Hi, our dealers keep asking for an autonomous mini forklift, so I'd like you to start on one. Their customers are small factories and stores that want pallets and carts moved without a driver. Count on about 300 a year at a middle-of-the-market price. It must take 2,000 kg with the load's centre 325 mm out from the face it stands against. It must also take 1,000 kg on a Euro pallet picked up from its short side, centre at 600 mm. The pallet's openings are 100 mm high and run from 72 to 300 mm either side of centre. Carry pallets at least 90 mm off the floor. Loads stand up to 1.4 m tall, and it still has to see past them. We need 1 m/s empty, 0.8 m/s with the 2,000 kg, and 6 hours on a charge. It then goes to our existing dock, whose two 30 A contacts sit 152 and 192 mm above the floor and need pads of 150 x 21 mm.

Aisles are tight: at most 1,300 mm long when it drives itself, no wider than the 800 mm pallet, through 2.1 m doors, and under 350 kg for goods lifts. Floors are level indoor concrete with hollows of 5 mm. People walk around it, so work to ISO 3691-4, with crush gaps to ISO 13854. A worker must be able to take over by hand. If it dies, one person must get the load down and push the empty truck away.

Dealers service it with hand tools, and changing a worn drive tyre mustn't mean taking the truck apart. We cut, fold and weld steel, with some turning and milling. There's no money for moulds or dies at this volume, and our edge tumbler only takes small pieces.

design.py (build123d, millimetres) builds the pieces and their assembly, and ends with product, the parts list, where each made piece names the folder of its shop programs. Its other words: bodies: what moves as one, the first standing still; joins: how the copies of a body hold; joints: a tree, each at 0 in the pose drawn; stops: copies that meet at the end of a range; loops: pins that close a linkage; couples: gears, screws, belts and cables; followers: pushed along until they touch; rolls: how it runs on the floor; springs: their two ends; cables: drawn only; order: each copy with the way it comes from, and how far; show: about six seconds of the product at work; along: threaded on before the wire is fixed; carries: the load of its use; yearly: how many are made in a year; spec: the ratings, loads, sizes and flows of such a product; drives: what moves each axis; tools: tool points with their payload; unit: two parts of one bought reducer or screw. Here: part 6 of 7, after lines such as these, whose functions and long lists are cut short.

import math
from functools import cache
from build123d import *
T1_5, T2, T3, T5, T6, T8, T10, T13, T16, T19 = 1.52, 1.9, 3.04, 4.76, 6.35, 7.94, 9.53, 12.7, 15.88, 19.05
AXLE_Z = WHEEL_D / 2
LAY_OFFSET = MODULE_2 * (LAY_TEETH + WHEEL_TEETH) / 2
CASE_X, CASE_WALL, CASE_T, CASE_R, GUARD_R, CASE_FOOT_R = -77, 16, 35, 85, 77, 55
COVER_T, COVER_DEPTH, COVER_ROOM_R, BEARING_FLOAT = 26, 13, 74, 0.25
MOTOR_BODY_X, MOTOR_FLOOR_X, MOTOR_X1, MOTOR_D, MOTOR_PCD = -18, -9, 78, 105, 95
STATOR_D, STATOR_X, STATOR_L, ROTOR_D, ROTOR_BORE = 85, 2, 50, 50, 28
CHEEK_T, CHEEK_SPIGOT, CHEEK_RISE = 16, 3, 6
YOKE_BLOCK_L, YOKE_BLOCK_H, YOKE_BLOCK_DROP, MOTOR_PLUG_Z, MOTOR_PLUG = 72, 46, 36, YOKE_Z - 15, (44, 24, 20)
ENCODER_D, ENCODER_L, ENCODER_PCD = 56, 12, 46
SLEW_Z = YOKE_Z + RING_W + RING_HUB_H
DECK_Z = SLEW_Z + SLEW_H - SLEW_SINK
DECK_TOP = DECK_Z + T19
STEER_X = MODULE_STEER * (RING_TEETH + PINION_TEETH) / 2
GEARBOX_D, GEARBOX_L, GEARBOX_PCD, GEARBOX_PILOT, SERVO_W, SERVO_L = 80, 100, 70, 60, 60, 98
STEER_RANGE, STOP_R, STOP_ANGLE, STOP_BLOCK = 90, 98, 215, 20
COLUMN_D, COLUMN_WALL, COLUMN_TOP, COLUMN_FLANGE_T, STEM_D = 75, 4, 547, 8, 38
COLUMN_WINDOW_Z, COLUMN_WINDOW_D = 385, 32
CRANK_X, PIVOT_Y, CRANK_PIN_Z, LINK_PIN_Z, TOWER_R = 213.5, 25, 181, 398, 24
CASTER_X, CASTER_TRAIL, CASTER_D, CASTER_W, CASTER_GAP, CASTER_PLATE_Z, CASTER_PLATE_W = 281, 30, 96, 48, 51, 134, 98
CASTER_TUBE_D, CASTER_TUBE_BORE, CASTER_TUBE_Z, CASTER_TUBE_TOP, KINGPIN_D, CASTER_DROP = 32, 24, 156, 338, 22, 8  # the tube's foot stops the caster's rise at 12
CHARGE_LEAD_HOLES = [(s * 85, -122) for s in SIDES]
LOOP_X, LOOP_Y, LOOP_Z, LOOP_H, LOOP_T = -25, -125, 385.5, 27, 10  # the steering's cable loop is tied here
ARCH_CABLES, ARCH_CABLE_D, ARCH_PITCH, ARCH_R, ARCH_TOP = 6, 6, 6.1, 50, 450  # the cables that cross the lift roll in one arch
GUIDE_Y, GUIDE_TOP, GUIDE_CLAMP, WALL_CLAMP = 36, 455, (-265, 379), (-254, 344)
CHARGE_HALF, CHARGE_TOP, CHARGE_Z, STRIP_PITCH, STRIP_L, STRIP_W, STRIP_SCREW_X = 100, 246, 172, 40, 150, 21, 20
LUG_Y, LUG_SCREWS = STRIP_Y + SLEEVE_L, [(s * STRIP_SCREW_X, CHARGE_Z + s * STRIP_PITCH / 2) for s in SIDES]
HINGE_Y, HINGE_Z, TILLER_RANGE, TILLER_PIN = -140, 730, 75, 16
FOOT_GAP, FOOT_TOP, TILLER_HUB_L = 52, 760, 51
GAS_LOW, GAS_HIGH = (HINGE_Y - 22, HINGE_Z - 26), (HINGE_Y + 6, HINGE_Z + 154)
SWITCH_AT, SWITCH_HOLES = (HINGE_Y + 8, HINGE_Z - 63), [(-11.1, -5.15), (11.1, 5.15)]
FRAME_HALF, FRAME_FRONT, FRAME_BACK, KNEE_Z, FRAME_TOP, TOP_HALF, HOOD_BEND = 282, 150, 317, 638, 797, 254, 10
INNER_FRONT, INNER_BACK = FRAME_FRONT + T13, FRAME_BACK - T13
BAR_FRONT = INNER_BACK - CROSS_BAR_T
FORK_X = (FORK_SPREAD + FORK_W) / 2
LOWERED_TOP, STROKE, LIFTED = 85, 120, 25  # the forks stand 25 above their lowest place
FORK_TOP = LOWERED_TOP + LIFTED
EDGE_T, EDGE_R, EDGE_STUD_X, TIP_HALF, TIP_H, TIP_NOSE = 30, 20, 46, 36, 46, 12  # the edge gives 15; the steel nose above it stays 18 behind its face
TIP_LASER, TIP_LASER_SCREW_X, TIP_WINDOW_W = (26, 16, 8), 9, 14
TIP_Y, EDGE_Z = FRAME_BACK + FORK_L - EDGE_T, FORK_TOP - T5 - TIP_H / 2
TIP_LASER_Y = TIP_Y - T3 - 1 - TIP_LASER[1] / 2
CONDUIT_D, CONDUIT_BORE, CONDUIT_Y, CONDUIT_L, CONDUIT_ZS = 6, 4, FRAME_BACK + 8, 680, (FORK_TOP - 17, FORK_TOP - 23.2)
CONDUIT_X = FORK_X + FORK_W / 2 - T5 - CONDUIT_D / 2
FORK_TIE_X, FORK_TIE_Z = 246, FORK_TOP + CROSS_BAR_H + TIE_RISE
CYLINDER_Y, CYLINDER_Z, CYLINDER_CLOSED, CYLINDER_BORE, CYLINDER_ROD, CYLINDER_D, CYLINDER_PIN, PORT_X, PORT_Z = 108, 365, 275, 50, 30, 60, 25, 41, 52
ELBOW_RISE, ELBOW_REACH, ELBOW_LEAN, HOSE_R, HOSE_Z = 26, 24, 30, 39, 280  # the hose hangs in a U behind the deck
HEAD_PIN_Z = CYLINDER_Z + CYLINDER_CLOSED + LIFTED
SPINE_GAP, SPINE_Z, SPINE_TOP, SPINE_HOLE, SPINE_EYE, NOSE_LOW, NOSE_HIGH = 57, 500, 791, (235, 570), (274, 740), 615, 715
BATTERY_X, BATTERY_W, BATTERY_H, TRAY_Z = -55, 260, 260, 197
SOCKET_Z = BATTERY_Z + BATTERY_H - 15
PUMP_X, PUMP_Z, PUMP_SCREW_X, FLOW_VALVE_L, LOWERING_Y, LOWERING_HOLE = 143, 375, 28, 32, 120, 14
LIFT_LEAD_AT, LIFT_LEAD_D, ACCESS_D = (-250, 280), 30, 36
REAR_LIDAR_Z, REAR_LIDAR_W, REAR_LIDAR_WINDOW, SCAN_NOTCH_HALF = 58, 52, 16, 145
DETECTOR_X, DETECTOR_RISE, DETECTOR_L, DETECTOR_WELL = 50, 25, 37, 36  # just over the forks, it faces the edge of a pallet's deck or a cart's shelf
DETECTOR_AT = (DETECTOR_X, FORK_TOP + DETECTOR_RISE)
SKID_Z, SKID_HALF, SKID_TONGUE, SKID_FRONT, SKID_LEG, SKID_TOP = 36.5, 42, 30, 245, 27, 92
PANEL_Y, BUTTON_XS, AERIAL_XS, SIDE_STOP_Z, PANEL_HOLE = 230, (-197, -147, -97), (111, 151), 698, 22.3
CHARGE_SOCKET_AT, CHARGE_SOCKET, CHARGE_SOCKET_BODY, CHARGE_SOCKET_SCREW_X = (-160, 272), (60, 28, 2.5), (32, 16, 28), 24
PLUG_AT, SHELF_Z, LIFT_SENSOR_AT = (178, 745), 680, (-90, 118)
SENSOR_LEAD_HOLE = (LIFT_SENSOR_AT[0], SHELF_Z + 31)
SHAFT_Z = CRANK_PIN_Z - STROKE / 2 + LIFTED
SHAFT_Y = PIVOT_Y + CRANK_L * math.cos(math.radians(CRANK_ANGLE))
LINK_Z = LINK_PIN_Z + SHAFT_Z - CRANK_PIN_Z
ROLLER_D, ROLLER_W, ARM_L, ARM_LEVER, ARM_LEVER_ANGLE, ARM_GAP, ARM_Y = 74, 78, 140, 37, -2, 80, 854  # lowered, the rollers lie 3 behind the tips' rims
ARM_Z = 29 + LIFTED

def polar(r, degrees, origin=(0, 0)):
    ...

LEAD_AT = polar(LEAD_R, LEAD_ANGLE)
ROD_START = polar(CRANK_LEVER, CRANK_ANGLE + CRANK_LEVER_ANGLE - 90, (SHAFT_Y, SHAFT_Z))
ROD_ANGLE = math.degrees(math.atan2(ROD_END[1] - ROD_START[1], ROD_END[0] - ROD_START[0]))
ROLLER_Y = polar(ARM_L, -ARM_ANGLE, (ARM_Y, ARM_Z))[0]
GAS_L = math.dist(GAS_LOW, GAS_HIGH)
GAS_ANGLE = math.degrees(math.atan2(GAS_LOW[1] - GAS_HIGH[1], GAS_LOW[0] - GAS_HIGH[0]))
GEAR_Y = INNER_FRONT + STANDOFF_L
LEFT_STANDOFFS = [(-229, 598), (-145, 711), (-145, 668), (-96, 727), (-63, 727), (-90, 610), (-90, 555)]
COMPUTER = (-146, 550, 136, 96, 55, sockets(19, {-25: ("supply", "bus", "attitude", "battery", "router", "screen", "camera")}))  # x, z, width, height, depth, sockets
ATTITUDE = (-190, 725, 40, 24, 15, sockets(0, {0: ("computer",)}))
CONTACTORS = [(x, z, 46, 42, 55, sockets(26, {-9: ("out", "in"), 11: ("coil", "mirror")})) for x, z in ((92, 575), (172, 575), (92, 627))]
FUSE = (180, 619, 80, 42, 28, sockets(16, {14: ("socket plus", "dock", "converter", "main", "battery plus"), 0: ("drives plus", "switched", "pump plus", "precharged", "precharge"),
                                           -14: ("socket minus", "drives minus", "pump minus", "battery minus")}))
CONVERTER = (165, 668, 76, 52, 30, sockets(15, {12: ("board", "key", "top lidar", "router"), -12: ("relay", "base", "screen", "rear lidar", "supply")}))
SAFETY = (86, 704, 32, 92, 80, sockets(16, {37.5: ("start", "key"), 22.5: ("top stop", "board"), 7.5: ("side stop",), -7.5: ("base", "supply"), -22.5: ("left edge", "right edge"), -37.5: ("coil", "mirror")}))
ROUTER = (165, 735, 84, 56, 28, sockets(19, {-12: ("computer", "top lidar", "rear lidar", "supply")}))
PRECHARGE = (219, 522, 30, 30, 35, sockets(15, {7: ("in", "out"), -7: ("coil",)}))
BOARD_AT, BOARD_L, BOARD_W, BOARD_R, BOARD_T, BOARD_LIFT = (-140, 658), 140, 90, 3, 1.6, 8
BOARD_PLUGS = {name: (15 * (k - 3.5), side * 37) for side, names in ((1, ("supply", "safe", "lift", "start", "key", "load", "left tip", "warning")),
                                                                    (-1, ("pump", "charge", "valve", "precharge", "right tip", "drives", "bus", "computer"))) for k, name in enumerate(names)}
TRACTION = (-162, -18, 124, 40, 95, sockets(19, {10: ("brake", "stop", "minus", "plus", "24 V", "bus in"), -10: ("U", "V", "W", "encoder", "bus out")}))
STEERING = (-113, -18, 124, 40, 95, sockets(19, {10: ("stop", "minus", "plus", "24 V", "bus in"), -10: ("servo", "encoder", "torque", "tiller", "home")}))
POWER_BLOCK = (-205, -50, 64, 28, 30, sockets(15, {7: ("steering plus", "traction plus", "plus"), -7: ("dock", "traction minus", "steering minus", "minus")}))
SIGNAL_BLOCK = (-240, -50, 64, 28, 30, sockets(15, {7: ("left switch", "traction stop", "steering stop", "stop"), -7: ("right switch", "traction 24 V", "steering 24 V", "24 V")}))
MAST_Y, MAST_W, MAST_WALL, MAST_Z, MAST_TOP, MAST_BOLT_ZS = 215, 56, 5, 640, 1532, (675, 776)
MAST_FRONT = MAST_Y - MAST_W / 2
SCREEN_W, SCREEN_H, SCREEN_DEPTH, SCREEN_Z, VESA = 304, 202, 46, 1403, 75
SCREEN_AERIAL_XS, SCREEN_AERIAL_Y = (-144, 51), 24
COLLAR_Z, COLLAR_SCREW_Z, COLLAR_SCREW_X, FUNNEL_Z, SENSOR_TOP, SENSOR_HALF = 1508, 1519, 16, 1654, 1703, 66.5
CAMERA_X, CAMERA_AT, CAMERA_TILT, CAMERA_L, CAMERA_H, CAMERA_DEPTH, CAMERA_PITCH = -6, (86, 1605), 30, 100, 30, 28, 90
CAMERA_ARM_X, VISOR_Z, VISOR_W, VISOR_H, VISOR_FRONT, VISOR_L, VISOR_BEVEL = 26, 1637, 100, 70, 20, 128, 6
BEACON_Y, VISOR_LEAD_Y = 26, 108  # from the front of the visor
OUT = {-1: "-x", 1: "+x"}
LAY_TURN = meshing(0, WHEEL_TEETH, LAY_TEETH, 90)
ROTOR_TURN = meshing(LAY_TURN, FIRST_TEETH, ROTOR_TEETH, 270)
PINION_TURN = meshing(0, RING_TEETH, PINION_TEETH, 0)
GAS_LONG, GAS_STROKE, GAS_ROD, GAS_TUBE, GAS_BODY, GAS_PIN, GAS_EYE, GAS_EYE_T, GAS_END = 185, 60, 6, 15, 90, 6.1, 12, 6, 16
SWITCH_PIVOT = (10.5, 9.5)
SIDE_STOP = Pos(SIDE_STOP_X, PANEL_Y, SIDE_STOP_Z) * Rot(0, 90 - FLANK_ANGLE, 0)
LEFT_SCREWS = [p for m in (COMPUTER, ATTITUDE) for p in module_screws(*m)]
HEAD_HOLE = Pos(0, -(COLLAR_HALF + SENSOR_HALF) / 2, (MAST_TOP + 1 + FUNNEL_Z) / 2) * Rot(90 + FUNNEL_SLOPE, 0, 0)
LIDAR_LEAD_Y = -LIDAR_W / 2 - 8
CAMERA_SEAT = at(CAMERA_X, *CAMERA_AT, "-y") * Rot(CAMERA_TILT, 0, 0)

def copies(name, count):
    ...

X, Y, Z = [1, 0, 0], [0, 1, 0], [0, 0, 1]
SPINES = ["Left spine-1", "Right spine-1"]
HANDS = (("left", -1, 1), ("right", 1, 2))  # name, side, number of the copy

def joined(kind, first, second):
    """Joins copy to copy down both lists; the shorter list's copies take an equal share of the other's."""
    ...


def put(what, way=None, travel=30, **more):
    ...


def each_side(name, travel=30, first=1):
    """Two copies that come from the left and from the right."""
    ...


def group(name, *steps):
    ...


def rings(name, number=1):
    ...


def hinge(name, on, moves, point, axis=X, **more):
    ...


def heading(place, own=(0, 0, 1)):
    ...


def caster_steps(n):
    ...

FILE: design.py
def linkage_steps(n):
    two, along = 2 * n - 1, [0, -math.cos(math.radians(ROD_ANGLE)), -math.sin(math.radians(ROD_ANGLE))]
    return [group(f"rod {n}", put(f"Rod eye-{n}"), put(f"Push rod-{n}", along), *each_side("Ear bush", 25, two), put(f"Rod nut-{n}", along, 50), put(f"Clevis-{n}", along, 40)),
            group(f"roller {n}", put(f"Load roller-{n}"), put(rings("Roller bearing", two), "-x"), put(f"Roller spacer-{n}", "+x", 65), put(rings("Roller bearing", two + 1), "+x"), *each_side("Spacer ring", 15, two + 4)),
            group(f"linkage {n}", put(f"Arm web-{n}"), *each_side("Arm cheek", 20, two), put([f"Pivot boss-{two}", f"Pivot boss-{two + 1}"], "-y", 40), *each_side("Pivot bush", 25, two),
                  put(f"@roller {n}", "+y", 80), put(f"Roller axle-{n}", "+x", 120), *each_side("Axle clip", 10, two), put(f"@rod {n}", "+z", 50), put(f"Eye pin-{n}", "+x", 110))]


def fork_steps(s, n):
    two = 2 * n - 1
    return [put(f"@linkage {n}", "-z", 90), put(f"Arm pivot-{n}", OUT[s], 135), *each_side("Pivot clip", 10, two),
            put(f"Clevis pin-{n}", path=[[s * 41.6, 0, 0], [0, 0, -60]]),
            put(f"Clevis clip-{two}", path=[[-6, 0, 0], [0, 0, -60]]), put(f"Clevis clip-{two + 1}", path=[[6, 0, 0], [0, 0, -60]])]


def link_pin_steps(first, travel):
    return [step for n, s in ((first, -1), (first + 1, 1)) for step in (put(f"Link pin-{n}", OUT[s], travel), *each_side("Link clip", 6, 2 * n - 1))]


joins = [
    # MAG welds: fillets, but full butt welds between torque tube and hubs, and stitches on the skirt
    *joined("weld", copies("Tower", 4) + copies("Cylinder lug", 2) + copies("Caster tube", 2) + copies("Caster gusset", 2) + copies("Wing bracket", 2) + copies("Steering stop", 2) + ["Deck rib-1", "Charge bracket-1"], "Deck-1"),
    *joined("weld", copies("Gear skirt", 2) + ["Loop guide-1", "Loop post-1"], "Deck-1"),
    *joined("weld", copies("Cylinder lug", 2), "Deck rib-1"), *joined("weld", copies("Caster gusset", 2), copies("Caster tube", 2)),
    *joined("weld", copies("Kingpin", 2), copies("Caster plate", 2)), *joined("weld", copies("Caster cheek", 2), copies("Caster plate", 2)), *joined("weld", copies("Caster cheek mirrored", 2), copies("Caster plate", 2)),
    *joined("weld", ["Column flange-1", "Column cap-1"], "Column tube-1"), *joined("weld", ["Column cap-1", "Foot plate-1"], "Column stem-1"),
    *joined("weld", copies("Foot cheek", 2) + ["Strut lug-1"], "Foot plate-1"),
    *joined("weld", copies("Tiller cam", 2) + ["Post plate-1"], "Tiller post-1"), *joined("weld", copies("Tiller cam", 2), "Tiller hub-1"),
    *joined("weld", copies("Side plate", 2) + SPINES + copies("Link lug", 4) + ["Battery tray-1", "Battery roof-1", "Hood-1", "Sensor shelf-1"], "Front wall-1"),
    *joined("weld", copies("Side plate", 2) + SPINES + copies("Fork", 2) + ["Battery tray-1", "Battery roof-1", "Hood-1", "Lidar skid-1"], "Rear wall-1"),
    *joined("weld", copies("Side plate", 2) + copies("Fork", 2), "Heel plate-1"), *joined("weld", copies("Side plate", 2), copies("Fork", 2)), *joined("weld", copies("Shaft boss", 2), copies("Side plate", 2)),
    *joined("weld", copies("Side plate", 2) + copies("Fork", 2) + copies("Tie post", 2) + ["Rear wall-1"], "Cross bar-1"),
    *joined("weld", copies("Pivot collar", 4), copies("Fork", 2)), *joined("weld", copies("Fork conduit", 4), copies("Fork", 2)),
    *joined("weld", copies("Tip plate", 2), copies("Fork", 2)), *joined("weld", copies("Tip rim", 2), copies("Fork", 2)), *joined("weld", copies("Tip rim", 2), copies("Tip plate", 2)),
    *joined("weld", copies("Crank hub", 2), "Torque tube-1"), *joined("weld", copies("Bell crank", 2), copies("Crank hub", 2)), *joined("weld", copies("Lever boss", 2), copies("Bell crank", 2)),
    *joined("weld", copies("Push rod", 2), copies("Rod eye", 2)), *joined("weld", copies("Arm cheek", 4), copies("Arm web", 2)), *joined("weld", copies("Pivot boss", 4), copies("Arm cheek", 4)),
    # corner seams in sheet, TIG, ground flush
    *joined("weld", "Cover top-1", "Drive cover-1"), *joined("weld", "Tiller box top-1", "Tiller box-1"),
    *joined("weld", copies("Head side", 2) + copies("Camera arm", 2), "Head face-1"), *joined("weld", copies("Head side", 2), "Head face-2"), *joined("weld", copies("Head face", 2) + copies("Head side", 2), "Head top-1"),
    *joined("weld", copies("Camera arm", 2), "Camera seat-1"), *joined("weld", copies("Camera arm", 2), "Visor floor-1"),
    # bushes, bearings and pins
    *joined("press", copies("Kingpin bush", 4), copies("Caster tube", 2)), *joined("press", copies("Tiller bush", 2), "Tiller hub-1"), *joined("press", copies("Shaft bush", 2), copies("Crank hub", 2)),
    *joined("press", copies("Lever bush", 2), copies("Lever boss", 2)), *joined("press", copies("Link bush", 6), copies("Bell crank", 2) + 2 * copies("Upper link", 2)),
    *joined("press", copies("Pivot bush", 4), copies("Arm cheek", 4)), *joined("press", copies("Pivot bush", 4), copies("Pivot boss", 4)), *joined("press", copies("Ear bush", 4), copies("Rod eye", 2)),
    *joined("press", copies("Caster bearing outer", 4), copies("Caster wheel", 2)), *joined("press", copies("Roller bearing outer", 4), copies("Load roller", 2)),
    *joined("press", ["Right wheel bearing outer-1", "Left wheel bearing outer-1"], "Wheel hub-1"), *joined("press", "Hub seal-1", "Gear lid-1"), *joined("press", "Brake seal-1", "Gear cover-1"),
    *joined("press", "Shaft seal-1", "Motor housing-1"), *joined("press", "Motor lead sleeve-1", "Motor cheek-1"), *joined("press", copies("Motor plate dowel", 2), "Deck-1"),
    *joined("press", copies("Rotor bearing inner", 2), "Rotor shaft-1"),
    *joined("press", ["Layshaft main bearing inner-1", "Layshaft end bearing inner-1"], "Layshaft-1"), *joined("press", copies("Case dowel", 2), "Gear case-1"),
    *joined("press", copies("Eye pin", 2), copies("Arm cheek", 4)), *joined("press", "Tiller stop-1", copies("Foot cheek", 2)), *joined("press", "Strut pin-1", "Tiller post-1"),
    *joined("press", copies("Standoff", 11)[:len(LEFT_STANDOFFS)], "Logic plate-1"), *joined("press", copies("Standoff", 11)[len(LEFT_STANDOFFS):], "Power plate-1"),
    *joined("press", copies("Grip", 2), "Handlebar-1"), *joined("press", "Hole plug-1", "Front wall-1"), *joined("press", copies("Access plug", 2), copies("Side plate", 2)),
    *joined("press", copies("Lowering plug", 2), copies("Side plate", 2)), *joined("press", "Post grommet-1", "Post plate-1"), *joined("clamp", copies("Side flap", 2), "Drive cover-1"),
    *joined("press", "Column liner-1", "Column tube-1"), *joined("tie", copies("Fork lead tie", 2), copies("Tie post", 2)), *joined("tie", "Steering loop tie-1", "Loop post-1"),
    # a shrink fit that holds 140 N m, against 62 at peak drive and 74 from the brake; the key backs it
    *joined("press", "First gear-1", "Layshaft-1"),
    # retaining compound
    *joined("glue", ["Drive rotor-1", "Drive encoder disc-1"], "Rotor shaft-1"), *joined("glue", "Drive stator-1", "Motor housing-1"),
    # adhesive tape
    *joined("glue", "Handle module-1", "Tiller head-1"), *joined("glue", "Display glass-1", "Display body-1"), *joined("glue", copies("Top flap", 2), copies("Finger shield", 2)),
    # The gear case's two joint faces get flange sealant, and the case 120 g of semi-fluid grease through its nipple.
    # Every screw in a tapped hole of the drive unit, steering, casters, linkage and tiller is set with medium thread-locker.
    *joined("rests", "Cart shelf-1", copies("Fork", 2)), *joined("rests", ["Lower carton-1"], "Cart shelf-1"), *joined("rests", copies("Upper carton", 2), "Cart shelf-2"),
]

joints = [
    hinge("steer", "base", "steering", (0, 0, SLEW_Z), Z, range=[-STEER_RANGE, STEER_RANGE]),  # the stop screw meets its blocks 2 degrees further on
    hinge("drive", "steering", "drive wheel", (0, 0, AXLE_Z)),
    hinge("cylinder foot", "base", "barrel", (0, CYLINDER_Y, CYLINDER_Z)),
    {"name": "lift", "type": "slide", "on": "barrel", "moves": "ram", "at": [0, CYLINDER_Y, HEAD_PIN_Z], "axis": Z, "range": [-LIFTED, STROKE - LIFTED]},
    hinge("cylinder head", "ram", "fork frame", (0, CYLINDER_Y, HEAD_PIN_Z)),
    hinge("crank", "fork frame", "crank", (0, SHAFT_Y, SHAFT_Z)),
    hinge("tiller", "steering", "tiller", (0, HINGE_Y, HINGE_Z), range=[0, TILLER_RANGE], holds_by="hand"),
    hinge("strut eye", "tiller", "strut tube", (0, *GAS_HIGH)),
    {"name": "strut", "type": "slide", "on": "strut tube", "moves": "strut rod", "at": [0, *GAS_LOW], "axis": [0, *polar(1, GAS_ANGLE)], "range": [GAS_LONG - GAS_STROKE - GAS_L, GAS_LONG - GAS_L]},
    hinge("layshaft", "steering", "layshaft", (CASE_X, 0, AXLE_Z + LAY_OFFSET)),
    hinge("drive rotor", "steering", "drive rotor", (0, 0, AXLE_Z)),
    hinge("pinion", "base", "pinion", (STEER_X, 0, DECK_Z), Z),
    hinge("steering rotor", "base", "steering rotor", (STEER_X, 0, DECK_Z + GEARBOX_L), Z),
    *[joint for hand, s, _ in HANDS for joint in (
        hinge(f"{hand} switch lever", "steering", f"{hand} switch lever", (s * FOOT_GAP / 2, SWITCH_AT[0] + SWITCH_PIVOT[0], SWITCH_AT[1] + SWITCH_PIVOT[1]), range=[0, 10]),
        hinge(f"{hand} link", "fork frame", f"{hand} link", (s * CRANK_X, SHAFT_Y, LINK_Z)),
        hinge(f"{hand} rod", "crank", f"{hand} rod", (s * CRANK_X, *ROD_START)),
        hinge(f"{hand} roller arm", "fork frame", f"{hand} roller arm", (s * FORK_X, ARM_Y, ARM_Z)),
        hinge(f"{hand} roller", f"{hand} roller arm", f"{hand} roller", (s * FORK_X, ROLLER_Y, ROLLER_D / 2)),
        {"name": f"{hand} caster", "type": "turn-slide", "on": "base", "moves": f"{hand} caster", "at": [s * CASTER_X, -CASTER_TRAIL, CASTER_TUBE_Z], "axis": Z,
         "range": {"slide": [-CASTER_DROP, CASTER_TUBE_Z - CASTER_PLATE_Z - T10], "turn": [-180, 180]}},  # it drops where the floor falls away; it swivels without end
        hinge(f"{hand} caster wheel", f"{hand} caster", f"{hand} caster wheel", (s * CASTER_X, 0, CASTER_D / 2)))],
]

order = [
    group("base frame", put("Deck-1"), put(copies("Tower", 4), "+z", 200), put("Deck rib-1", "+z"), put(copies("Cylinder lug", 2), "+z"), *each_side("Caster tube", 50), put(copies("Caster gusset", 2), "-y"),
          put(copies("Wing bracket", 2) + ["Charge bracket-1"], "-y"), put(copies("Steering stop", 2), "-z"), put("Gear skirt-1", "-z", 55), put("Gear skirt-2", "-z", 55),
          put(["Loop guide-1", "Loop post-1"], "+z", 75)),
    group("column", put("Column flange-1"), put("Column tube-1", "+z"), put("Column cap-1", "+z"), put("Column stem-1", "+z"), put("Foot plate-1", "+z"), put("Strut lug-1", "+z"), put(copies("Foot cheek", 2), "+z"),
          put("Column liner-1", "-y", 15)),
    *[group(f"fork {n}", put(f"Fork-{n}"), *[put(f"Fork conduit-{k}", OUT[-s]) for k in (2 * n - 1, 2 * n)], put([f"Pivot collar-{2 * n - 1}", f"Pivot collar-{2 * n}"], "-z", 35)) for _, s, n in HANDS],
    group("frame weldment", put("Front wall-1"), put(SPINES, "+y", 90), put(copies("Link lug", 4), "+y"), put(["Battery tray-1", "Battery roof-1"], "+y"), put("Sensor shelf-1", "-y"), put(copies("Side plate", 2), "+y"),
          *each_side("Shaft boss"), put("Heel plate-1", "-y"), put(["@fork 1", "@fork 2"], "-z"), put("Cross bar-1", "+y", 45), put(copies("Tie post", 2), "+y", 30),
          put("Hood-1", "+z"), put("Rear wall-1", "+z", 760), put("Lidar skid-1", "-z", 60), put(copies("Tip plate", 2), "+y"), put(copies("Tip rim", 2), "+y")),
    group("crank", put("Torque tube-1"), *each_side("Crank hub"), *each_side("Bell crank", 80), *each_side("Lever boss"), *each_side("Shaft bush", 35), *each_side("Lever bush"), *each_side("Link bush")),
    group("rotor", put("Rotor shaft-1"), put("Drive rotor-1", "-x", 180), put(rings("Rotor bearing", 2), "+x", 35)),
    group("layshaft", put("Layshaft-1"), put(rings("Layshaft main bearing"), "-x", 45), put("Drive key-1", [0, *polar(1, LAY_TURN)], 10), put("First gear-1", "-x"), put(rings("Layshaft end bearing"), "-x")),
    group("gear case", put("Gear case-1"), put(copies("Case dowel", 2), "-x")),
    group("gear lid", put("Gear lid-1"), put("Hub seal-1", "+x", 12)),
    group("hub", put("Wheel hub-1"), put(rings("Right wheel bearing"), "+x"), put(rings("Left wheel bearing"), "-x"), put("@gear lid", "-x"), put("Wheel gear-1", "-x"), put(copies("Hub screw", 8), "-x")),
    group("yoke block", put("Yoke block-1"), put("Motor plug-1", "-x"), put(copies("Motor plug screw", 2), "-x")),
    group("motor cheek", put("Motor cheek-1"), put("Motor lead sleeve-1", "+x", 22)),
    group("drive unit", put("Motor housing-1"), put("Shaft seal-1", "+x", 100), put(["Drive stator-1"] + copies("Drive winding", 2), "+x", 90), put("@hub", "-x", 110), put("Wheel spacer-1", "-x"),
          put("@gear case", "-x", 40), put(copies("Neck screw", 6), "-x"), put(copies("Gear lid screw", 5), "-x", 45), put(copies("Gear lid top screw", 4), "+x", 15),
          put("@rotor", "+x", 210), put("@motor cheek", "+x", 35), put(copies("Cheek screw", 6), "+x"),
          put("@layshaft", "-x", 90), put(rings("Rotor bearing"), "-x", 40),  # the anvil bears on the rotor shaft's bare end
          put(["Drive encoder case-1", "Drive encoder disc-1"], "+x"), put(copies("Encoder screw", 2), "+x"),
          put("Gear cover-1", "-x", 55), put(copies("Gear cover screw", 4) + copies("Gear cover low screw", 2), "-x", 40), put(["Brake seal-1", "Grease nipple-1", "Grease vent-1"], "-x"), put("Drive key-2", [0, *polar(1, ROTOR_TURN)], 10),
          put(["Brake body-1", "Brake disc-1"] + copies("Brake release screw", 2), "-x", 40), put(copies("Brake screw", 3), "-x", 45), put("Drive tyre-1", "+x", 150), put(copies("Rim screw", 8), "+x", 25),
          put("Yoke strap-1", "+x"), put(copies("Strap screw", 6)[:3], "+x"), put("@yoke block", "+z"), put(copies("Strap screw", 6)[3:], "+x"), put("Ring gear-1", "+z"), put(copies("Yoke screw", 6), "+z", 40), put("Stop screw-1", "+z")),
    *caster_steps(1), *caster_steps(2), *linkage_steps(1), *linkage_steps(2),
    *[group(f"link {n}", put(f"Upper link-{n}"), put([f"Link bush-{n + 2}", f"Link bush-{n + 4}"], "+x")) for n in (1, 2)],
    group("sensor head", put("Head face-1"), put("Head side-1", "+x"), put("Head side-2", "-x"), put("Head face-2", "+y"), put("Head top-1", "+z"), put(copies("Camera arm", 2), "-y"),
          put("Camera seat-1", heading(CAMERA_SEAT)), put("Visor floor-1", "-y", 100), put("Head grommet-1", "-y", 10), put("Head grommet-2", "+y", 10),
          put("Visor grommet-1", "+z", 10), put("Beacon-1", "-z", 45), put("Switch nut-5", "+z", 40), put("Visor-1", "+z", 80), put(copies("Visor screw", 4), "-z", 15),
          put("Camera-1", heading(CAMERA_SEAT)), put(copies("Camera screw", 2), heading(CAMERA_SEAT), 35),
          put(["Top lidar base-1", "Top lidar window-1", "Top lidar plug-1"], "+z"), put(copies("Lidar screw", 4), "+z", 60)),
    group("mast", put("Mast-1"), put("@sensor head", "+z", 40), put(copies("Collar screw", 4)[:2], "-y", 12), put(copies("Collar screw", 4)[2:], "+y", 12),
          put("Screen case-1", "-y"), put(copies("Screen screw", 4), "-y", 55), put(["Long aerial-1", "Short aerial-1"], "+z", 15), put(copies("Aerial nut", 4)[2:], "-z", 12),
          put(["Display body-1", "Display glass-1"], "-y", 60), put(copies("Display screw", 4), "+y", 12)),
    group("logic plate", put("Logic plate-1"), put("Plate grommet-1", "+y", 10), put(copies("Standoff", 11)[:len(LEFT_STANDOFFS)], "+y", 15), put(["Computer-1", "Attitude sensor-1"], "+y"), put(copies("Module screw", 20)[:len(LEFT_SCREWS)], "+y", 70),
          put(copies("Board post", 4), "+y"), put("Control board-1", "+y"), put(copies("Board screw", 4), "+y")),
    group("power plate", put("Power plate-1"), put(copies("Standoff", 11)[len(LEFT_STANDOFFS):], "+y", 15), put(copies("Contactor", 3) + ["Fuse holder-1", "Converter-1", "Safety relay-1", "Router-1", "Precharge unit-1"], "+y"),
          put(copies("Module screw", 20)[len(LEFT_SCREWS):], "+y", 90)),
    group("lift sensor", put("Lift sensor-1"), put("Barrel nut-3", "+z")),
    group("fork frame", put("@frame weldment"), put("Load detector-1", "+y", 70), put("Barrel nut-1", "+y"),
          put(copies("Battery slide", 2), "+y", 160), put(copies("Slide screw", 4), "+z", 15), put("Rear lidar-1", path=[[0, -65, 0], [0, 0, -70]]), put(copies("Rear lidar screw", 2), "+y", 25),
          put(copies("Tip laser", 2), "-z", 60), put(copies("Tip laser screw", 4), "-z", 60), put(copies("Safety edge", 2), "+y", 45), put(copies("Edge nut", 4), path=[[0, -9, 0], [0, 0, -70]]),
          put("@crank", path=[[0, 0, 23], [0, -140, 0]]), put("Cross shaft-1", "-x", 670), put(copies("Shaft screw", 2), "+z", 15),
          *fork_steps(-1, 1), *fork_steps(1, 2), put(["@link 1", "@link 2"], "-y", 130), *link_pin_steps(5, 100), *each_side("Access plug", 12), *each_side("Lowering plug", 12),
          put("@lift sensor", "-z", 30), put("Barrel nut-2", "+z"), put(copies("Shelf stud", 3), "-z"), put(["Hole plug-1", "Wall grommet-1"], "-y"),
          put("@mast", "+z", 170), put(copies("Mast sleeve", 2), path=[[72, 0, 0], [0, 0, -30], [0, 130, 0]]),
          put(copies("Mast bolt", 2), path=[[-105, 0, 0], [0, 0, -30], [0, 130, 0]]), put(copies("Mast nut", 2), path=[[25, 0, 0], [0, 0, -30], [0, 130, 0]]),
          put(["Key switch-1", "Key head-1"], "+z", 45), put(["Start button-1", "Start cap-1"], "+z", 45), put(["Top stop button-1"] + copies("Wireless aerial", 2), "+z", 45),
          put(copies("Switch nut", 5)[:3] + copies("Aerial nut", 4)[:2], "-z", 40), put("Charge socket-1", "+z", 35), put(copies("Charge socket screw", 2), "+z", 15),
          put("Battery socket-1", "+y", 170), put(copies("Socket screw", 2), "+y", 170), put("Power pack-1", "+y", 170), put(copies("Pump screw", 2) + ["Flow valve-1"], "-y"), put("Hose elbow-2", "-y"),
          put(["@logic plate", "@power plate"], "+y", 170), put(copies("Face screw", 11), "-y", 20),
          put("Side stop button-1", heading(SIDE_STOP), 45), put("Switch nut-4", heading(SIDE_STOP, (0, 0, -1)), 38), put("Loop clamp-2", "-y"), put(copies("Loop clamp screw", 4)[2:], "-y")),
    group("servo", put(["Steering servo case-1", "Steering servo rotor-1"]), put("Servo key-1", "+x", 10)),
    group("steering gear", put(["Steering gearbox housing-1", "Steering gearbox output-1", "Steering gearbox input-1"]), put("@servo", "+z", 40), put(copies("Servo screw", 4), "+z", 100),
          put("Pinion key-1", [*polar(1, PINION_TURN), 0], 10), put("Steering pinion-1", "-z", 40), put("Pinion screw-1", [*polar(-1, PINION_TURN), 0], 10)),
    group("cylinder", put(["Cylinder barrel-1", "Cylinder rod-1"]), put("Hose elbow-1", "+x")),
    group("tiller", put("Tiller post-1"), put(copies("Tiller cam", 2), "-z"), put("Tiller hub-1", "+x", 60), put("Post plate-1", "+z"), put("Post grommet-1", "+z"), *each_side("Tiller bush"), put(["Mode button-1", "Horn button-1"], "-y"),
          put("Tiller head-1", "+z"), put(copies("Head screw", 2), "-z"), put("Handlebar-1", "+x", 240), put(copies("Bar screw", 2), "+y"), put("Lift button-1", "+z"),
          *each_side("Thumb throttle", 125), put(copies("Throttle screw", 2), "-z", 10), *each_side("Grip", 110), put("Handle module-1", "-y"), put("Head lid-1", "-y"), put(copies("Lid screw", 4), "-y")),
    group("tiller box", put("Tiller box-1"), put("Tiller box top-1", "+z")),
    group("cover", put("Drive cover-1"), put("Cover top-1", "+z")),
    group("contacts", put("Charge plate-1"), put("Contact block-1", "-y"), put(copies("Block screw", 2), "-y"), put(copies("Block nut", 2), "+y"), put(copies("Charging strip", 2), "-y"), put(copies("Strip screw", 4), "-y"),
          put(copies("Contact sleeve", 2), "+y"), put(copies("Cable lug", 2), "+y"), put(copies("Lug washer", 2), "+y"), put(copies("Lug nut", 2) + copies("Strip nut", 2), "+y")),
    *[group(f"shield {n}", put(f"Finger shield-{n}"), put(f"Top flap-{n}", "+z", 10)) for n in (1, 2)],
    group("cart", put(copies("Cart shelf", 2) + copies("Cart hoop", 2) + copies("Cart fork", 4) + copies("Cart wheel", 4)), put(copies("Upper carton", 2) + ["Lower carton-1"], "+y", 500)),
    put("@base frame"), put(copies("Deck grommet", 2), "+z"), put(copies("Kingpin bush", 4)[::2], "-z"), put(copies("Kingpin bush", 4)[1::2], "+z"), put(rings("Steering bearing"), "-z", 60), put(copies("Slew screw", 10), "-z", 70),
    put(copies("Motor plate dowel", 2), "-z", 60), put("Motor plate-1", "-z", 55), put(copies("Motor plate screw", 4), "-z", 60), put("@steering gear", "+z", 70), put(copies("Gearbox screw", 4), "-z", 60),
    put("Home sensor-1", "+z", 40), put("Sensor nut-1", "+z"), put("Sensor nut-2", "-z", 55), put("@drive unit", "-z", 170), put("Torque sensor-1", "+z", 40), put(copies("Torque sensor screw", 10), "+z", 65),
    put(copies("Guard sleeve", 2), "-z", 45), put("Pinion guard-1", path=[[0, 0, -12], [2.5, 0, 0], [0, -75, 0], [15, 0, 0], [0, -160, 0]]), put(copies("Guard screw", 2), "-z", 50), put("@column", "+z", 40), put(copies("Column screw", 10), "+z", 310),
    put(["Traction drive-1", "Steering drive-1", "Power block-1", "Signal block-1"], "+z", 110), put(copies("Drive screw", 8), "+z", 110),
    put("@cylinder", "+z", 60), put("Cylinder pin-1", "+x", 95), *each_side("Cylinder clip", 8),
    put("@fork frame", "+y", 200), *link_pin_steps(1, 52), *link_pin_steps(3, 52), put("Cylinder pin-2", "+x", 95), *each_side("Cylinder clip", 8, 3),
    put(["@caster 1", "@caster 2"], "-z", 210), put(copies("Spring cap", 2), "+z"), put(copies("Cap screw", 2), "+z"), put(copies("Caster spring", 2) + copies("Pressure sleeve", 4), "+z"),
    put(copies("Pressure plate", 2), "+z"), put(copies("Pressure bolt", 4), "+z", 135),
    *[put([f"Tiller switch-{n}", f"Switch lever-{n}"], "-y", 60) for n in (1, 2)], put(copies("Switch washer", 4)[:2], "-x", 5), put(copies("Switch washer", 4)[2:], "+x", 5),
    put(copies("Switch screw", 4)[:2], "-x", 20), put(copies("Switch screw", 4)[2:], "+x", 20),
    put(["Gas spring tube-1", "Gas spring rod-1"], "+z", 30), put("Strut screw-1", "-x", 45),
    put("@tiller", path=[[0, 0, 8], [0, 12, 32], [0, 26, 165]]), put("Tiller pin-1", "+x", 75), *each_side("Tiller clip", 8), put("Tiller stop-1", "+x", 70),
    *[put(f"Strut spacer-{n}", path=[[0, 11, -3], [-2 * s, 0, -45], [0, 0, -62], [0, 70, 0]]) for _, s, n in HANDS], put("Strut pin-1", "+x", 55),
    put("@tiller box", "-y", 190), put(copies("Box screw", 4)[:2], "-x", 12), put(copies("Box screw", 4)[2:], "+x", 12),
    put("Loop clamp-1", "-x", 65), put(copies("Loop clamp screw", 2), "+y", 25), put(copies("Fork lead tie", 2) + ["Steering loop tie-1"], in_place="tied"),
    put("@shield 1", "-x", 320), put("@shield 2", "+x", 320), put(copies("Shield screw", 4), "+z", 20),
    put("@cover", "-y", 330), put(copies("Wing screw", 2), "-y"), put("@contacts", "-y"), put(copies("Charge screw", 4), "-y"), put(copies("Side flap", 2), "+y", 15),
    put("Rear cover-1", "+y"), put(copies("Rear screw", 10), "+y"), put("Battery-1", "+y", 170), put(copies("Thumb screw", 2), "+y"),
    put("@cart", "+y", 780),
]

# ---------------------------------------------------------------- cables and the hose

def headings(points):
    """The direction before and after each point of a route."""
    ways = [(b - a).normalized() for a, b in zip(points, points[1:])]
    return zip(ways[:1] + ways, ways + ways[-1:])

def lead(d, finish, *route):
    """A cable along corners (x, y, z) or (x, y, z, radius), each rounded. A body's name stands before the corners that it carries."""
    corners = []
    for item in route:
        if isinstance(item, str):
            body = item
        else:
            x, y, z, *radius = item
            corners.append((body, Vector(x, y, z), radius[0] if radius else BEND_DIAMETERS * d))
    through = []
    for (body, point, radius), (before, after) in zip(corners, headings([corner[1] for corner in corners])):
        setback = radius * math.tan(math.radians(before.get_angle(after) / 2))
        ends = [(point - before * setback, before), (point + after * setback, after)] if setback > 0.1 else [(point, after)]
        through += [[body, list(place), list(way)] for place, way in ends]
    return {"d": d, "finish": finish, "through": through}


def beside(route, offset):
    """The corners of a wire that runs beside a route, by that offset at its start."""
    points, offset, corners = [Vector(point) for point in route], Vector(offset), []
    for point, (before, after) in zip(points, headings(points)):
        mitre = offset - before * (offset.dot(before + after) / before.dot(before + after))
        corners.append(tuple(point + mitre))
        offset = mitre - after * mitre.dot(after)
    return corners


def socket(unit, name):
    """The mouth of a socket on an electrical plate."""
    x, z = unit[5][name]
    return unit[0] + x, GEAR_Y + unit[4] + 6, unit[1] + z


def on_board(name):
    x, z = BOARD_PLUGS[name]
    return BOARD_AT[0] - x, GEAR_Y + BOARD_LIFT + BOARD_T, BOARD_AT[1] + z


def into(mouth, y):
    """From a lane at y straight into a socket."""
    return (mouth[0], y, mouth[2]), mouth


def out_of(mouth, y):
    return FRAME, *reversed(into(mouth, y))


def down_into(unit, name, z):
    """From the height z down into a socket of a unit on the deck."""
    along, across = unit[5][name]
    return (unit[0] - across, unit[1] + along, z), (unit[0] - across, unit[1] + along, DECK_TOP + unit[4] + 6)


def up_from(unit, name, z):
    return "base", *reversed(down_into(unit, name, z))


def under_button(number, i, k, z):
    """Down from a tab of the key, the start button or the stop button."""
    x, y = BUTTON_XS[number] + i * 4.5, PANEL_Y + k * 4.5
    return FRAME, (x, y, TABS_Z), (x, y, z)


def under_charge_socket(s, z):
    x, y = CHARGE_SOCKET_AT[0] + s * 8, CHARGE_SOCKET_AT[1]
    return FRAME, (x, y, FRAME_TOP - CHARGE_SOCKET_BODY[2]), (x, y, z)


def from_battery(s, z):
    x = BATTERY_X + s * 11
    return FRAME, (x, POLE_Y, POLE_Z), (x, POLE_Y, z)


def down_mast(x, y, z):
    return (x, MAST_Y + y, z), (x, MAST_Y + y, SPINE_HOLE[1] + 25 + y)


def along_fork(s, conduit, lane, *tip):
    """From the tip through a conduit, then up through the crank's window and the tie on the cross bar."""
    x, y, z = s * (FORK_TIE_X + lane), BAR_FRONT - 1.6, CONDUIT_ZS[conduit]
    return FRAME, *[(s * a, b, c) for a, b, c in tip], (s * CONDUIT_X, FRAME_BACK, z), (x, y + 19, z), (x, y, z), (x, y, FORK_TIE_Z + 22), (x, INNER_BACK - 3, FORK_TIE_Z + 55)


def from_laser(s):
    z = FORK_TOP - T5 - TIP_LASER[2] / 2
    return along_fork(s, 0, 3, (FORK_X + TIP_LASER[0] / 2, TIP_LASER_Y, z), (CONDUIT_X - 20, TIP_LASER_Y, z), (CONDUIT_X, TIP_LASER_Y - 4, CONDUIT_ZS[0]))


def from_edge(s):
    x, y = FORK_X + EDGE_STUD_X, TIP_Y - 10
    return along_fork(s, 1, -3, (x, y, EDGE_Z), (x, y - 5, EDGE_Z), (CONDUIT_X, y - 17, CONDUIT_ZS[1]))


def out_of_column(x, y, z, layer, level, rise):
    """Out of the column's window and through an S of slack, 270 long to its tie; full lock asks 190."""
    k, z, level = layer * LOOP_T / 4, COLUMN_WINDOW_Z + z, LOOP_Z + level
    return ((x, y, z), (x, -COLUMN_D / 2 - 4, z), "base", (x, LOOP_Y + 52 + k, level), (75 + k, LOOP_Y + 52 + k, level), (75 + k, LOOP_Y - k, level), (-70, LOOP_Y - k, level),
            (rise + 25, -100 - k, level), (rise, -100 - k, level + 30))


def from_motor_plug(x, y):
    return "steering", (MOTOR_X1 - MOTOR_PLUG[2] - 6, y, MOTOR_PLUG_Z), (x, y, MOTOR_PLUG_Z)


def across_lift(number, start, top):
    """From x = start over the battery, down its side and through the front wall; then from the wall's clamp over the arch to the guide's, and up to the height top.
    The arch rolls through half the stroke between wall and guide, at a radius of 8 diameters or more."""
    lane, side, lower = 292 - 9 * number, (number - (ARCH_CABLES - 1) / 2) * ARCH_PITCH, number % 2 == 0
    x, y, z = LIFT_LEAD_AT[0] + (number // 2 - 1) * 6.4, 197 if lower else 188, LIFT_LEAD_AT[1] + (-3.2 if lower else 3.2)
    wall, guide, riser = (WALL_CLAMP[0] + side, FRAME_FRONT - ARCH_CABLE_D / 2), (GUIDE_CLAMP[0] + side, GUIDE_Y + T5 + ARCH_CABLE_D / 2), (WALL_CLAMP[0] + side, -3)
    return ((start, lane, SHELF), (x, lane, SHELF), (x, y, 385), (x, y, z), (x, 104 if lower else 122, z), (*wall, WALL_CLAMP[1] - 13), "base", (*wall, ARCH_TOP, ARCH_R), (*guide, ARCH_TOP, ARCH_R),
            (*guide, DECK_TOP + 12), (*riser, DECK_TOP + 12), (*riser, top))


def to_strip(s):
    (x, y), z = CHARGE_LEAD_HOLES[s > 0], CHARGE_Z + s * STRIP_PITCH / 2
    return (x, y, DECK_TOP + 22), (x, y, z), (s * (STRIP_SCREW_X + 25), LUG_Y + 4, z)


def through_hole(s, y, z):
    return (-s * 56, y, z), (s * 56, y, z)


def through_eye(s, y, z):
    return through_hole(s, SPINE_EYE[0] + y, SPINE_EYE[1] + z)


def into_head(x):
    """Through the grommet in the sensor head's face."""
    return [list((Pos(0, MAST_Y, 0) * HEAD_HOLE * Pos(x, 0, z)).position) for z in (26 if x > 0 else 40, -26)]


def from_top_lidar(x):
    return FRAME, (x, MAST_Y + LIDAR_LEAD_Y, SENSOR_TOP), (x, MAST_Y + LIDAR_LEAD_Y, FUNNEL_Z)


def from_rear_lidar(x, z):
    """Round the skid's leg, and up the cross bar."""
    z, y = REAR_LIDAR_Z + z, SKID_FRONT - 12
    return FRAME, (10, INNER_BACK - REAR_LIDAR_W, z), (10, y, z), (x, y, z), (x, BAR_FACE, z + 20), (x, BAR_FACE, 470)


def from_detector(lane):
    """Down past the torque tube, and up the cross bar beside the rear lidar's leads."""
    (x, z), back = DETECTOR_AT, FRAME_BACK - DETECTOR_L
    y = back - 10
    return FRAME, (x, back, z), (x, y, z), (x, y, FORK_TOP), (lane, y, FORK_TOP), (lane, BAR_FACE, FORK_TOP + 20), (lane, BAR_FACE, 420)


def from_aerial(x, s):
    y, top = SCREEN_BACK + 8, SCREEN_Z + SCREEN_H / 2 - 9
    return FRAME, (x, MAST_FRONT - SCREEN_AERIAL_Y, top), (x, y, top - 6), (x, y, SCREEN_Z), (s * 7, y, SCREEN_Z), *down_mast(s * 7, -16, SCREEN_Z)


def from_tiller_switch(s):
    return "steering", (s * (FOOT_GAP - 10.3) / 2, SWITCH_AT[0] + 4, SWITCH_AT[1] - 14.5), (s * 16, SWITCH_AT[0] + 4, 630), (s * 6, 0, 615)


FRAME, BEND_DIAMETERS = "fork frame", 3.2
BAR_FACE = BAR_FRONT - 2.6  # cables climb the cross bar here
RED, DARK, GREY, BLUE, GREEN, ORANGE_CABLE = (f"{colour} rubber" for colour in ("red", "black", "grey", "blue", "green", "orange"))
MAIN, PUMP_RELAY, CHARGE_RELAY = CONTACTORS
SHELF = SPINE_Z - 12  # the cables cross above the battery at this height
PUMP_MINUS, PUMP_PLUS = [(PUMP_X + s * 16, INNER_FRONT + 74, PUMP_Z + 151) for s in (1, -1)]
VALVE = (PUMP_X - 18, INNER_FRONT + 120, PUMP_Z + 18)
POLE_Y, POLE_Z, TABS_Z = INNER_FRONT + 14, SOCKET_Z + 14, FRAME_TOP - 37
SERVO_Y, SERVO_Z = -SERVO_W / 2 - 10, DECK_Z + GEARBOX_L
SCREEN_BACK, BEACON_TABS_Z = MAST_FRONT - T1_5 - 16, VISOR_Z - T3 + 37
HOSE_X, HOSE_Y, HOSE_START = PORT_X + ELBOW_RISE, INNER_FRONT - FLOW_VALVE_L - ELBOW_RISE, (CYLINDER_Y, CYLINDER_Z + PORT_Z)
HOSE_MOUTH, HOSE_KNEE = [(HOSE_X, *polar(reach, ELBOW_LEAN - 90, HOSE_START)) for reach in (ELBOW_REACH, 44)]
ENCODER_X, BRAKE_LEAD_X = MOTOR_X1 + CHEEK_T + ENCODER_L / 2, CASE_X - COVER_T - 24
MOTOR_PLUG_X, MOTOR_PLUG_FOOT, MOTOR_LEAD_X = MOTOR_X1 - MOTOR_PLUG[2] / 2 - 1, MOTOR_PLUG_Z - MOTOR_PLUG[1] / 2, MOTOR_X1 + CHEEK_T + 16
MOTOR_LEADS = [(STATOR_X + STATOR_L + 7, LEAD_AT[0], AXLE_Z + LEAD_AT[1]), (MOTOR_LEAD_X, LEAD_AT[0], AXLE_Z + LEAD_AT[1]), (MOTOR_LEAD_X, -60, 112), (MOTOR_LEAD_X, -60, 165),
               (MOTOR_PLUG_X, -45, 195), (MOTOR_PLUG_X, -12, 215), (MOTOR_PLUG_X, -12, MOTOR_PLUG_FOOT)]

# 48 V, 67 A with all three motors at their rating: battery (40 Ah, own protection) - blind-mate socket - fuse block, with a plus, a switched and a minus busbar. Every cable has a way of its own.
#   Plus bar - 80 A fuse - main contactor - switched bar. That feeds the pump contactor and pump motor (22 A, 60 A starting) and, across the lift, the power block on the deck, from which the
#   traction drive (30 A, 75 A peak) and the steering drive (15 A, 40 A peak) branch off. All of this is 10 mm2; the drive motor's phases are 4 mm2.
#   While the main contactor is open, the board keeps the drives charged through the precharge unit and its 2 A fuse.
#   The socket on the hood leads through a 25 A fuse straight to the battery, so a 20 A charger wakes a flat truck where it stands, with its load on.
# 24 V, 123 W of 240: plus bar - 10 A fuse - converter, switched on by the key. Its fused outlets feed safety relay, board (with computer, coils, beacon and the frame's sensors),
#   router, both lidars, screen and, through the signal block on the deck, the drives' logic (with tiller head, home sensor and torque sensor).
# Drive motor (phases, Hall sensors, encoder) and brake: traction drive, up the steering column. Servo, home sensor, torque sensor and the tiller head's CAN module: steering drive.
# Board outputs, with 5 V on their gates: pump contactor, charge contactor, lowering valve, precharge, beacon with sounder (it flashes while the truck drives itself, and is the horn).
# Board inputs: key, start, lift sensor, load detector, tip lasers, the safety relay's state. Computer, battery, board, both drives and the tiller head share one CAN bus.
#   Each lead's plug fits only its own header on the board: JST VH for 24 V, Micro-Fit for what the safety relay cuts, XH for the other outputs and PH for signals, in unlike numbers of ways.
#   The four sensors share one plug and pin-out, and so do the two ends of the bus.
# Stop, category 1 (IEC 60204-1). The safety relay reads, each in two channels and with no software between: both stop buttons, both safety edges, the key's position and the pair of tiller switches.
#   At once it cuts the 24 V of pump contactor and lowering valve, and opens the drives' quick stop, which ramps at 3.3 m/s2 at most; the empty truck would tip from 4.4.
#   After 0.3 s it cuts the main contactor's coil, both channels of safe torque off and the 24 V that the brake's coil gets. The stop cable takes these to the signal block, and brings back the tiller switches.
#   Reset: a dry contact of the start button, in series with the main contactor's mirror contact, so that a welded one bars it. The board cannot reset the relay.
#   Key at manual: the relay is closed only while both tiller switches are; a tiller that is let go or pressed right down brakes the truck. Key at auto: a tiller that is pulled down stops it.
#   An edge that stays pressed does not bar the reset, but holds the traction drive's safe direction input: the truck can then only creep away from what it touched.
# With no power at all, the forks come down by the pump's needle screw, behind the right side's small plug, and the brake's two release screws let the truck be pushed.
# Speeds: 1 m/s empty (it stops in 150) and 0.8 laden (284); 0.4 with a load that reaches past the tips (270). Forks first: 0.3 once a tip laser or the rear lidar sees anything within 1 m,
#   and 0.06 within 0.2 m. From that it stops in 11 (3 to switch, 6 in 0.1 s of delay, 2 of braking), within the 15 that the edge gives.
# Under the tiller, the forks rise past 155 only within 70 degrees of straight ahead, and up there the servo holds the steering to that: a gripping hand keeps 105 from the housing.
cables = [
    # 48 V
    lead(6, RED, *from_battery(1, 486), (50, 218, 496), (106, 256, 560), *into(socket(FUSE, "battery plus"), 261)),
    lead(6, DARK, *from_battery(-1, 486), (-40, 215, 486), (50, 237, 496), (130, 250, 560), *into(socket(FUSE, "battery minus"), 245)),
    lead(6, RED, *out_of(socket(FUSE, "main"), 235), (140, 255, 605), *into(socket(MAIN, "in"), 256)),
    lead(6, RED, *out_of(socket(MAIN, "out"), 263), *into(socket(FUSE, "switched"), 237)),
    lead(6, RED, *out_of(socket(FUSE, "dock"), 235), (133, 255, 621), *into(socket(CHARGE_RELAY, "in"), 256)),
    lead(6, RED, *out_of(socket(FUSE, "pump plus"), 253), *into(socket(PUMP_RELAY, "in"), 257)),
    lead(6, RED, *out_of(socket(PUMP_RELAY, "out"), 257), *into(PUMP_PLUS, 256)),
    lead(6, DARK, *out_of(PUMP_MINUS, 264), *into(socket(FUSE, "pump minus"), 235)),
    lead(3, RED, *out_of(socket(FUSE, "precharge"), 221), *into(socket(PRECHARGE, "in"), 233)),
    lead(3, RED, *out_of(socket(PRECHARGE, "out"), 226), (202, 224, 590), *into(socket(FUSE, "precharged"), 220)),
    lead(4, RED, *out_of(socket(FUSE, "converter"), 224), *into(socket(CONVERTER, "supply"), 224)),  # plus and minus
    lead(4, RED, *under_charge_socket(1, 755), *through_eye(1, 9, 4), *into(socket(FUSE, "socket plus"), 286)),
    lead(4, DARK, *under_charge_socket(-1, 755), *through_eye(1, 12, -6), *into(socket(FUSE, "socket minus"), 273)),
    lead(6, RED, *out_of(socket(FUSE, "drives plus"), 271), *across_lift(3, 69, 386), *down_into(POWER_BLOCK, "plus", 408)),
    lead(6, DARK, *out_of(socket(FUSE, "drives minus"), 235), (70, 269, 518), *across_lift(2, 50, 400), *down_into(POWER_BLOCK, "minus", 401)),
    lead(6, RED, *out_of(socket(CHARGE_RELAY, "out"), 256), (68, 256, 595), *across_lift(4, 50, 385), (-234, -87, 395), (-190, -102, 370), (-65, -89, 365), *to_strip(1)),
    lead(6, DARK, *up_from(POWER_BLOCK, "dock", 388), (-168, -93, 388), (-129, -107, 375), *to_strip(-1)),
    lead(6, RED, *up_from(POWER_BLOCK, "traction plus", 445), *down_into(TRACTION, "plus", 457)),
    lead(6, DARK, *up_from(POWER_BLOCK, "traction minus", 453), *down_into(TRACTION, "minus", 453)),
    lead(6, RED, *up_from(POWER_BLOCK, "steering plus", 449), (-180, -36, 463), *down_into(STEERING, "plus", 453)),
    lead(6, DARK, *up_from(POWER_BLOCK, "steering minus", 430), *down_into(STEERING, "minus", 463)),
    # 24 V, plus and minus in each cable
    lead(3, GREY, *under_button(0, -1, 1, 747), *through_eye(1, -11, 0), (100, 264, 729), *into(socket(CONVERTER, "key"), 222)),
    lead(4, DARK, *out_of(socket(CONVERTER, "relay"), 257), *into(socket(SAFETY, "supply"), 280)),
    lead(4, DARK, *out_of(socket(CONVERTER, "router"), 225), *into(socket(ROUTER, "supply"), 222)),
    lead(5, DARK, *out_of(socket(CONVERTER, "board"), 273), *through_eye(-1, 7, -10), *into(on_board("supply"), 240)),
    lead(3, DARK, *from_top_lidar(3), *down_mast(16, 14, MAST_TOP + 50), (46, 241, 612), *into(socket(CONVERTER, "top lidar"), 235)),
    lead(3, DARK, *from_rear_lidar(86.5, 12), (190, 260, 609), *into(socket(CONVERTER, "rear lidar"), 222)),
    lead(3, DARK, FRAME, (5, SCREEN_BACK, SCREEN_Z + 6), (5, MAST_Y - 10, SCREEN_Z + 6), *down_mast(15, -15, SCREEN_Z - 25), (70, 225, 598), (105, 234, 602), *into(socket(CONVERTER, "screen"), 222)),
    lead(6, DARK, *out_of(socket(CONVERTER, "base"), 260), *across_lift(1, 50, 400), *down_into(SIGNAL_BLOCK, "24 V", 402)),
    lead(4, DARK, *up_from(SIGNAL_BLOCK, "traction 24 V", 431), *down_into(TRACTION, "24 V", 451)),
    lead(4, DARK, *up_from(SIGNAL_BLOCK, "steering 24 V", 430), *down_into(STEERING, "24 V", 449)),
    # the stop circuit
    lead(4, RED, *under_button(2, 1, 1, 746), *through_eye(1, 1, -12), *into(socket(SAFETY, "top stop"), 274)),
    lead(4, RED, FRAME, list((SIDE_STOP * Pos(4.5, 4.5, -37)).position), (195, 253, 694), *into(socket(SAFETY, "side stop"), 277)),
    lead(3, RED, *under_button(1, 1, 1, 749), *through_eye(1, -3, 3), *into(socket(SAFETY, "start"), 271)),
    lead(3, RED, *under_button(0, 1, 1, 749), *through_eye(1, -4, 11), *into(socket(SAFETY, "key"), 271)),
    lead(3, RED, *from_edge(1), (215, 285, 560), *into(socket(SAFETY, "right edge"), 271)),
    lead(3, RED, *from_edge(-1), (-202, 302, 495), *through_hole(1, 273, 590), *into(socket(SAFETY, "left edge"), 271)),
    lead(4, GREY, *out_of(on_board("safe"), 200), *through_eye(1, -4, -5), *into(socket(SAFETY, "board"), 276)),
    lead(3, RED, *out_of(socket(SAFETY, "coil"), 274), *into(socket(MAIN, "coil"), 250)),
    lead(3, GREY, *out_of(socket(SAFETY, "mirror"), 275), *into(socket(MAIN, "mirror"), 246)),
    lead(6, RED, *out_of(socket(SAFETY, "base"), 281), *across_lift(0, 50, 426), (-247, -53, 428), *down_into(SIGNAL_BLOCK, "stop", 389)),  # twelve cores
    lead(5, RED, *up_from(SIGNAL_BLOCK, "traction stop", 430), (-204, -63, 461), *down_into(TRACTION, "stop", 450)),  # with the brake's 24 V
    lead(4, RED, *up_from(SIGNAL_BLOCK, "steering stop", 430), (-184, -62, 454), *down_into(STEERING, "stop", 447)),
    lead(3, RED, *from_tiller_switch(-1), *out_of_column(-6, 0, 9, -1, 8, -210), *down_into(SIGNAL_BLOCK, "left switch", 390)),
    lead(3, RED, *from_tiller_switch(1), *out_of_column(6, 0, 9, -1, 12, -205), *down_into(SIGNAL_BLOCK, "right switch", 390)),
    # the board's outputs and inputs
    lead(4, GREY, *out_of(on_board("pump"), 200), *through_hole(1, 248, 581), *into(socket(PUMP_RELAY, "coil"), 249)),
    lead(4, GREY, *out_of(on_board("charge"), 200), *through_hole(1, 249, 610), *into(socket(CHARGE_RELAY, "coil"), 249)),
    lead(4, GREY, *out_of(on_board("valve"), 227), *through_hole(1, 249, 530), (VALVE[0], VALVE[1], 430), VALVE),
    lead(3, GREY, *out_of(on_board("precharge"), 200), *through_hole(1, 265, 580), *into(socket(PRECHARGE, "coil"), 258)),
    lead(3, GREY, FRAME, (CAMERA_X + 4.5, VISOR_FRONT + BEACON_Y + 4.5, BEACON_TABS_Z), (CAMERA_X + 4.5, VISOR_FRONT + BEACON_Y + 4.5, BEACON_TABS_Z + 18), (0, VISOR_FRONT + VISOR_LEAD_Y, BEACON_TABS_Z + 18),
         *into_head(-2.5), *down_mast(-16, 14, MAST_TOP + 40), (-46, 222, 612), *into(on_board("warning"), 196)),
    lead(3, GREY, *from_laser(1), (215, 302, 500), *through_hole(-1, 276, 572), *into(on_board("right tip"), 201)),
    lead(3, GREY, *from_laser(-1), (-225, 296, 505), *into(on_board("left tip"), 198)),
    lead(3, GREY, *from_detector(96.5), (90, 292, 530), *through_hole(-1, 264, 558), *into(on_board("load"), 205)),
    lead(4, GREY, FRAME, (*LIFT_SENSOR_AT, SHELF_Z + 17), (*LIFT_SENSOR_AT, SENSOR_LEAD_HOLE[1]), (SENSOR_LEAD_HOLE[0], 197, SENSOR_LEAD_HOLE[1]), *into(on_board("lift"), 198)),
    lead(3, GREY, *under_button(0, 1, -1, 749), *into(on_board("key"), 195)),
    lead(3, GREY, *under_button(1, 1, -1, 749), *into(on_board("start"), 195)),
    lead(5, DARK, *out_of(on_board("computer"), 225), *into(socket(COMPUTER, "supply"), 259)),
    lead(4, BLUE, *out_of(on_board("bus"), 226), *into(socket(COMPUTER, "bus"), 253)),
    lead(6, BLUE, *out_of(on_board("drives"), 232), *across_lift(5, -176, 441), *down_into(TRACTION, "bus in", 462)),
    # computer and network
    lead(4, BLUE, *from_battery(0, 488), (-75, 232, 505), *into(socket(COMPUTER, "battery"), 253)),
    lead(4, BLUE, *out_of(socket(ATTITUDE, "computer"), 210), *into(socket(COMPUTER, "attitude"), 252)),
    lead(5, BLUE, *out_of(socket(COMPUTER, "router"), 252), *through_hole(1, 269, 571), (132, 270, 673), *into(socket(ROUTER, "computer"), 226)),
    lead(5, BLUE, *from_rear_lidar(92, 20), (190, 273, 607), *into(socket(ROUTER, "rear lidar"), 226)),
    lead(5, BLUE, *from_top_lidar(-2), *down_mast(9, 14, MAST_TOP + 50), (53, 247, 602), (144, 238, 691), *into(socket(ROUTER, "top lidar"), 226)),
    lead(4, BLUE, FRAME, list(CAMERA_SEAT.position), list((CAMERA_SEAT * Pos(0, 0, -22)).position), *into_head(2), *down_mast(-9, 14, MAST_TOP + 40), (-66, 249, 550), *into(socket(COMPUTER, "camera"), 249)),
    lead(6, DARK, FRAME, (0, SCREEN_BACK, SCREEN_Z), *down_mast(0, -13, SCREEN_Z), (-68, 257, 545), *into(socket(COMPUTER, "screen"), 255)),
    *[lead(3, DARK, FRAME, (x, PANEL_Y, FRAME_TOP - 9), (x, PANEL_Y, 748), (x + 14, GEAR_Y + ROUTER[4], 748)) for x in AERIAL_XS],
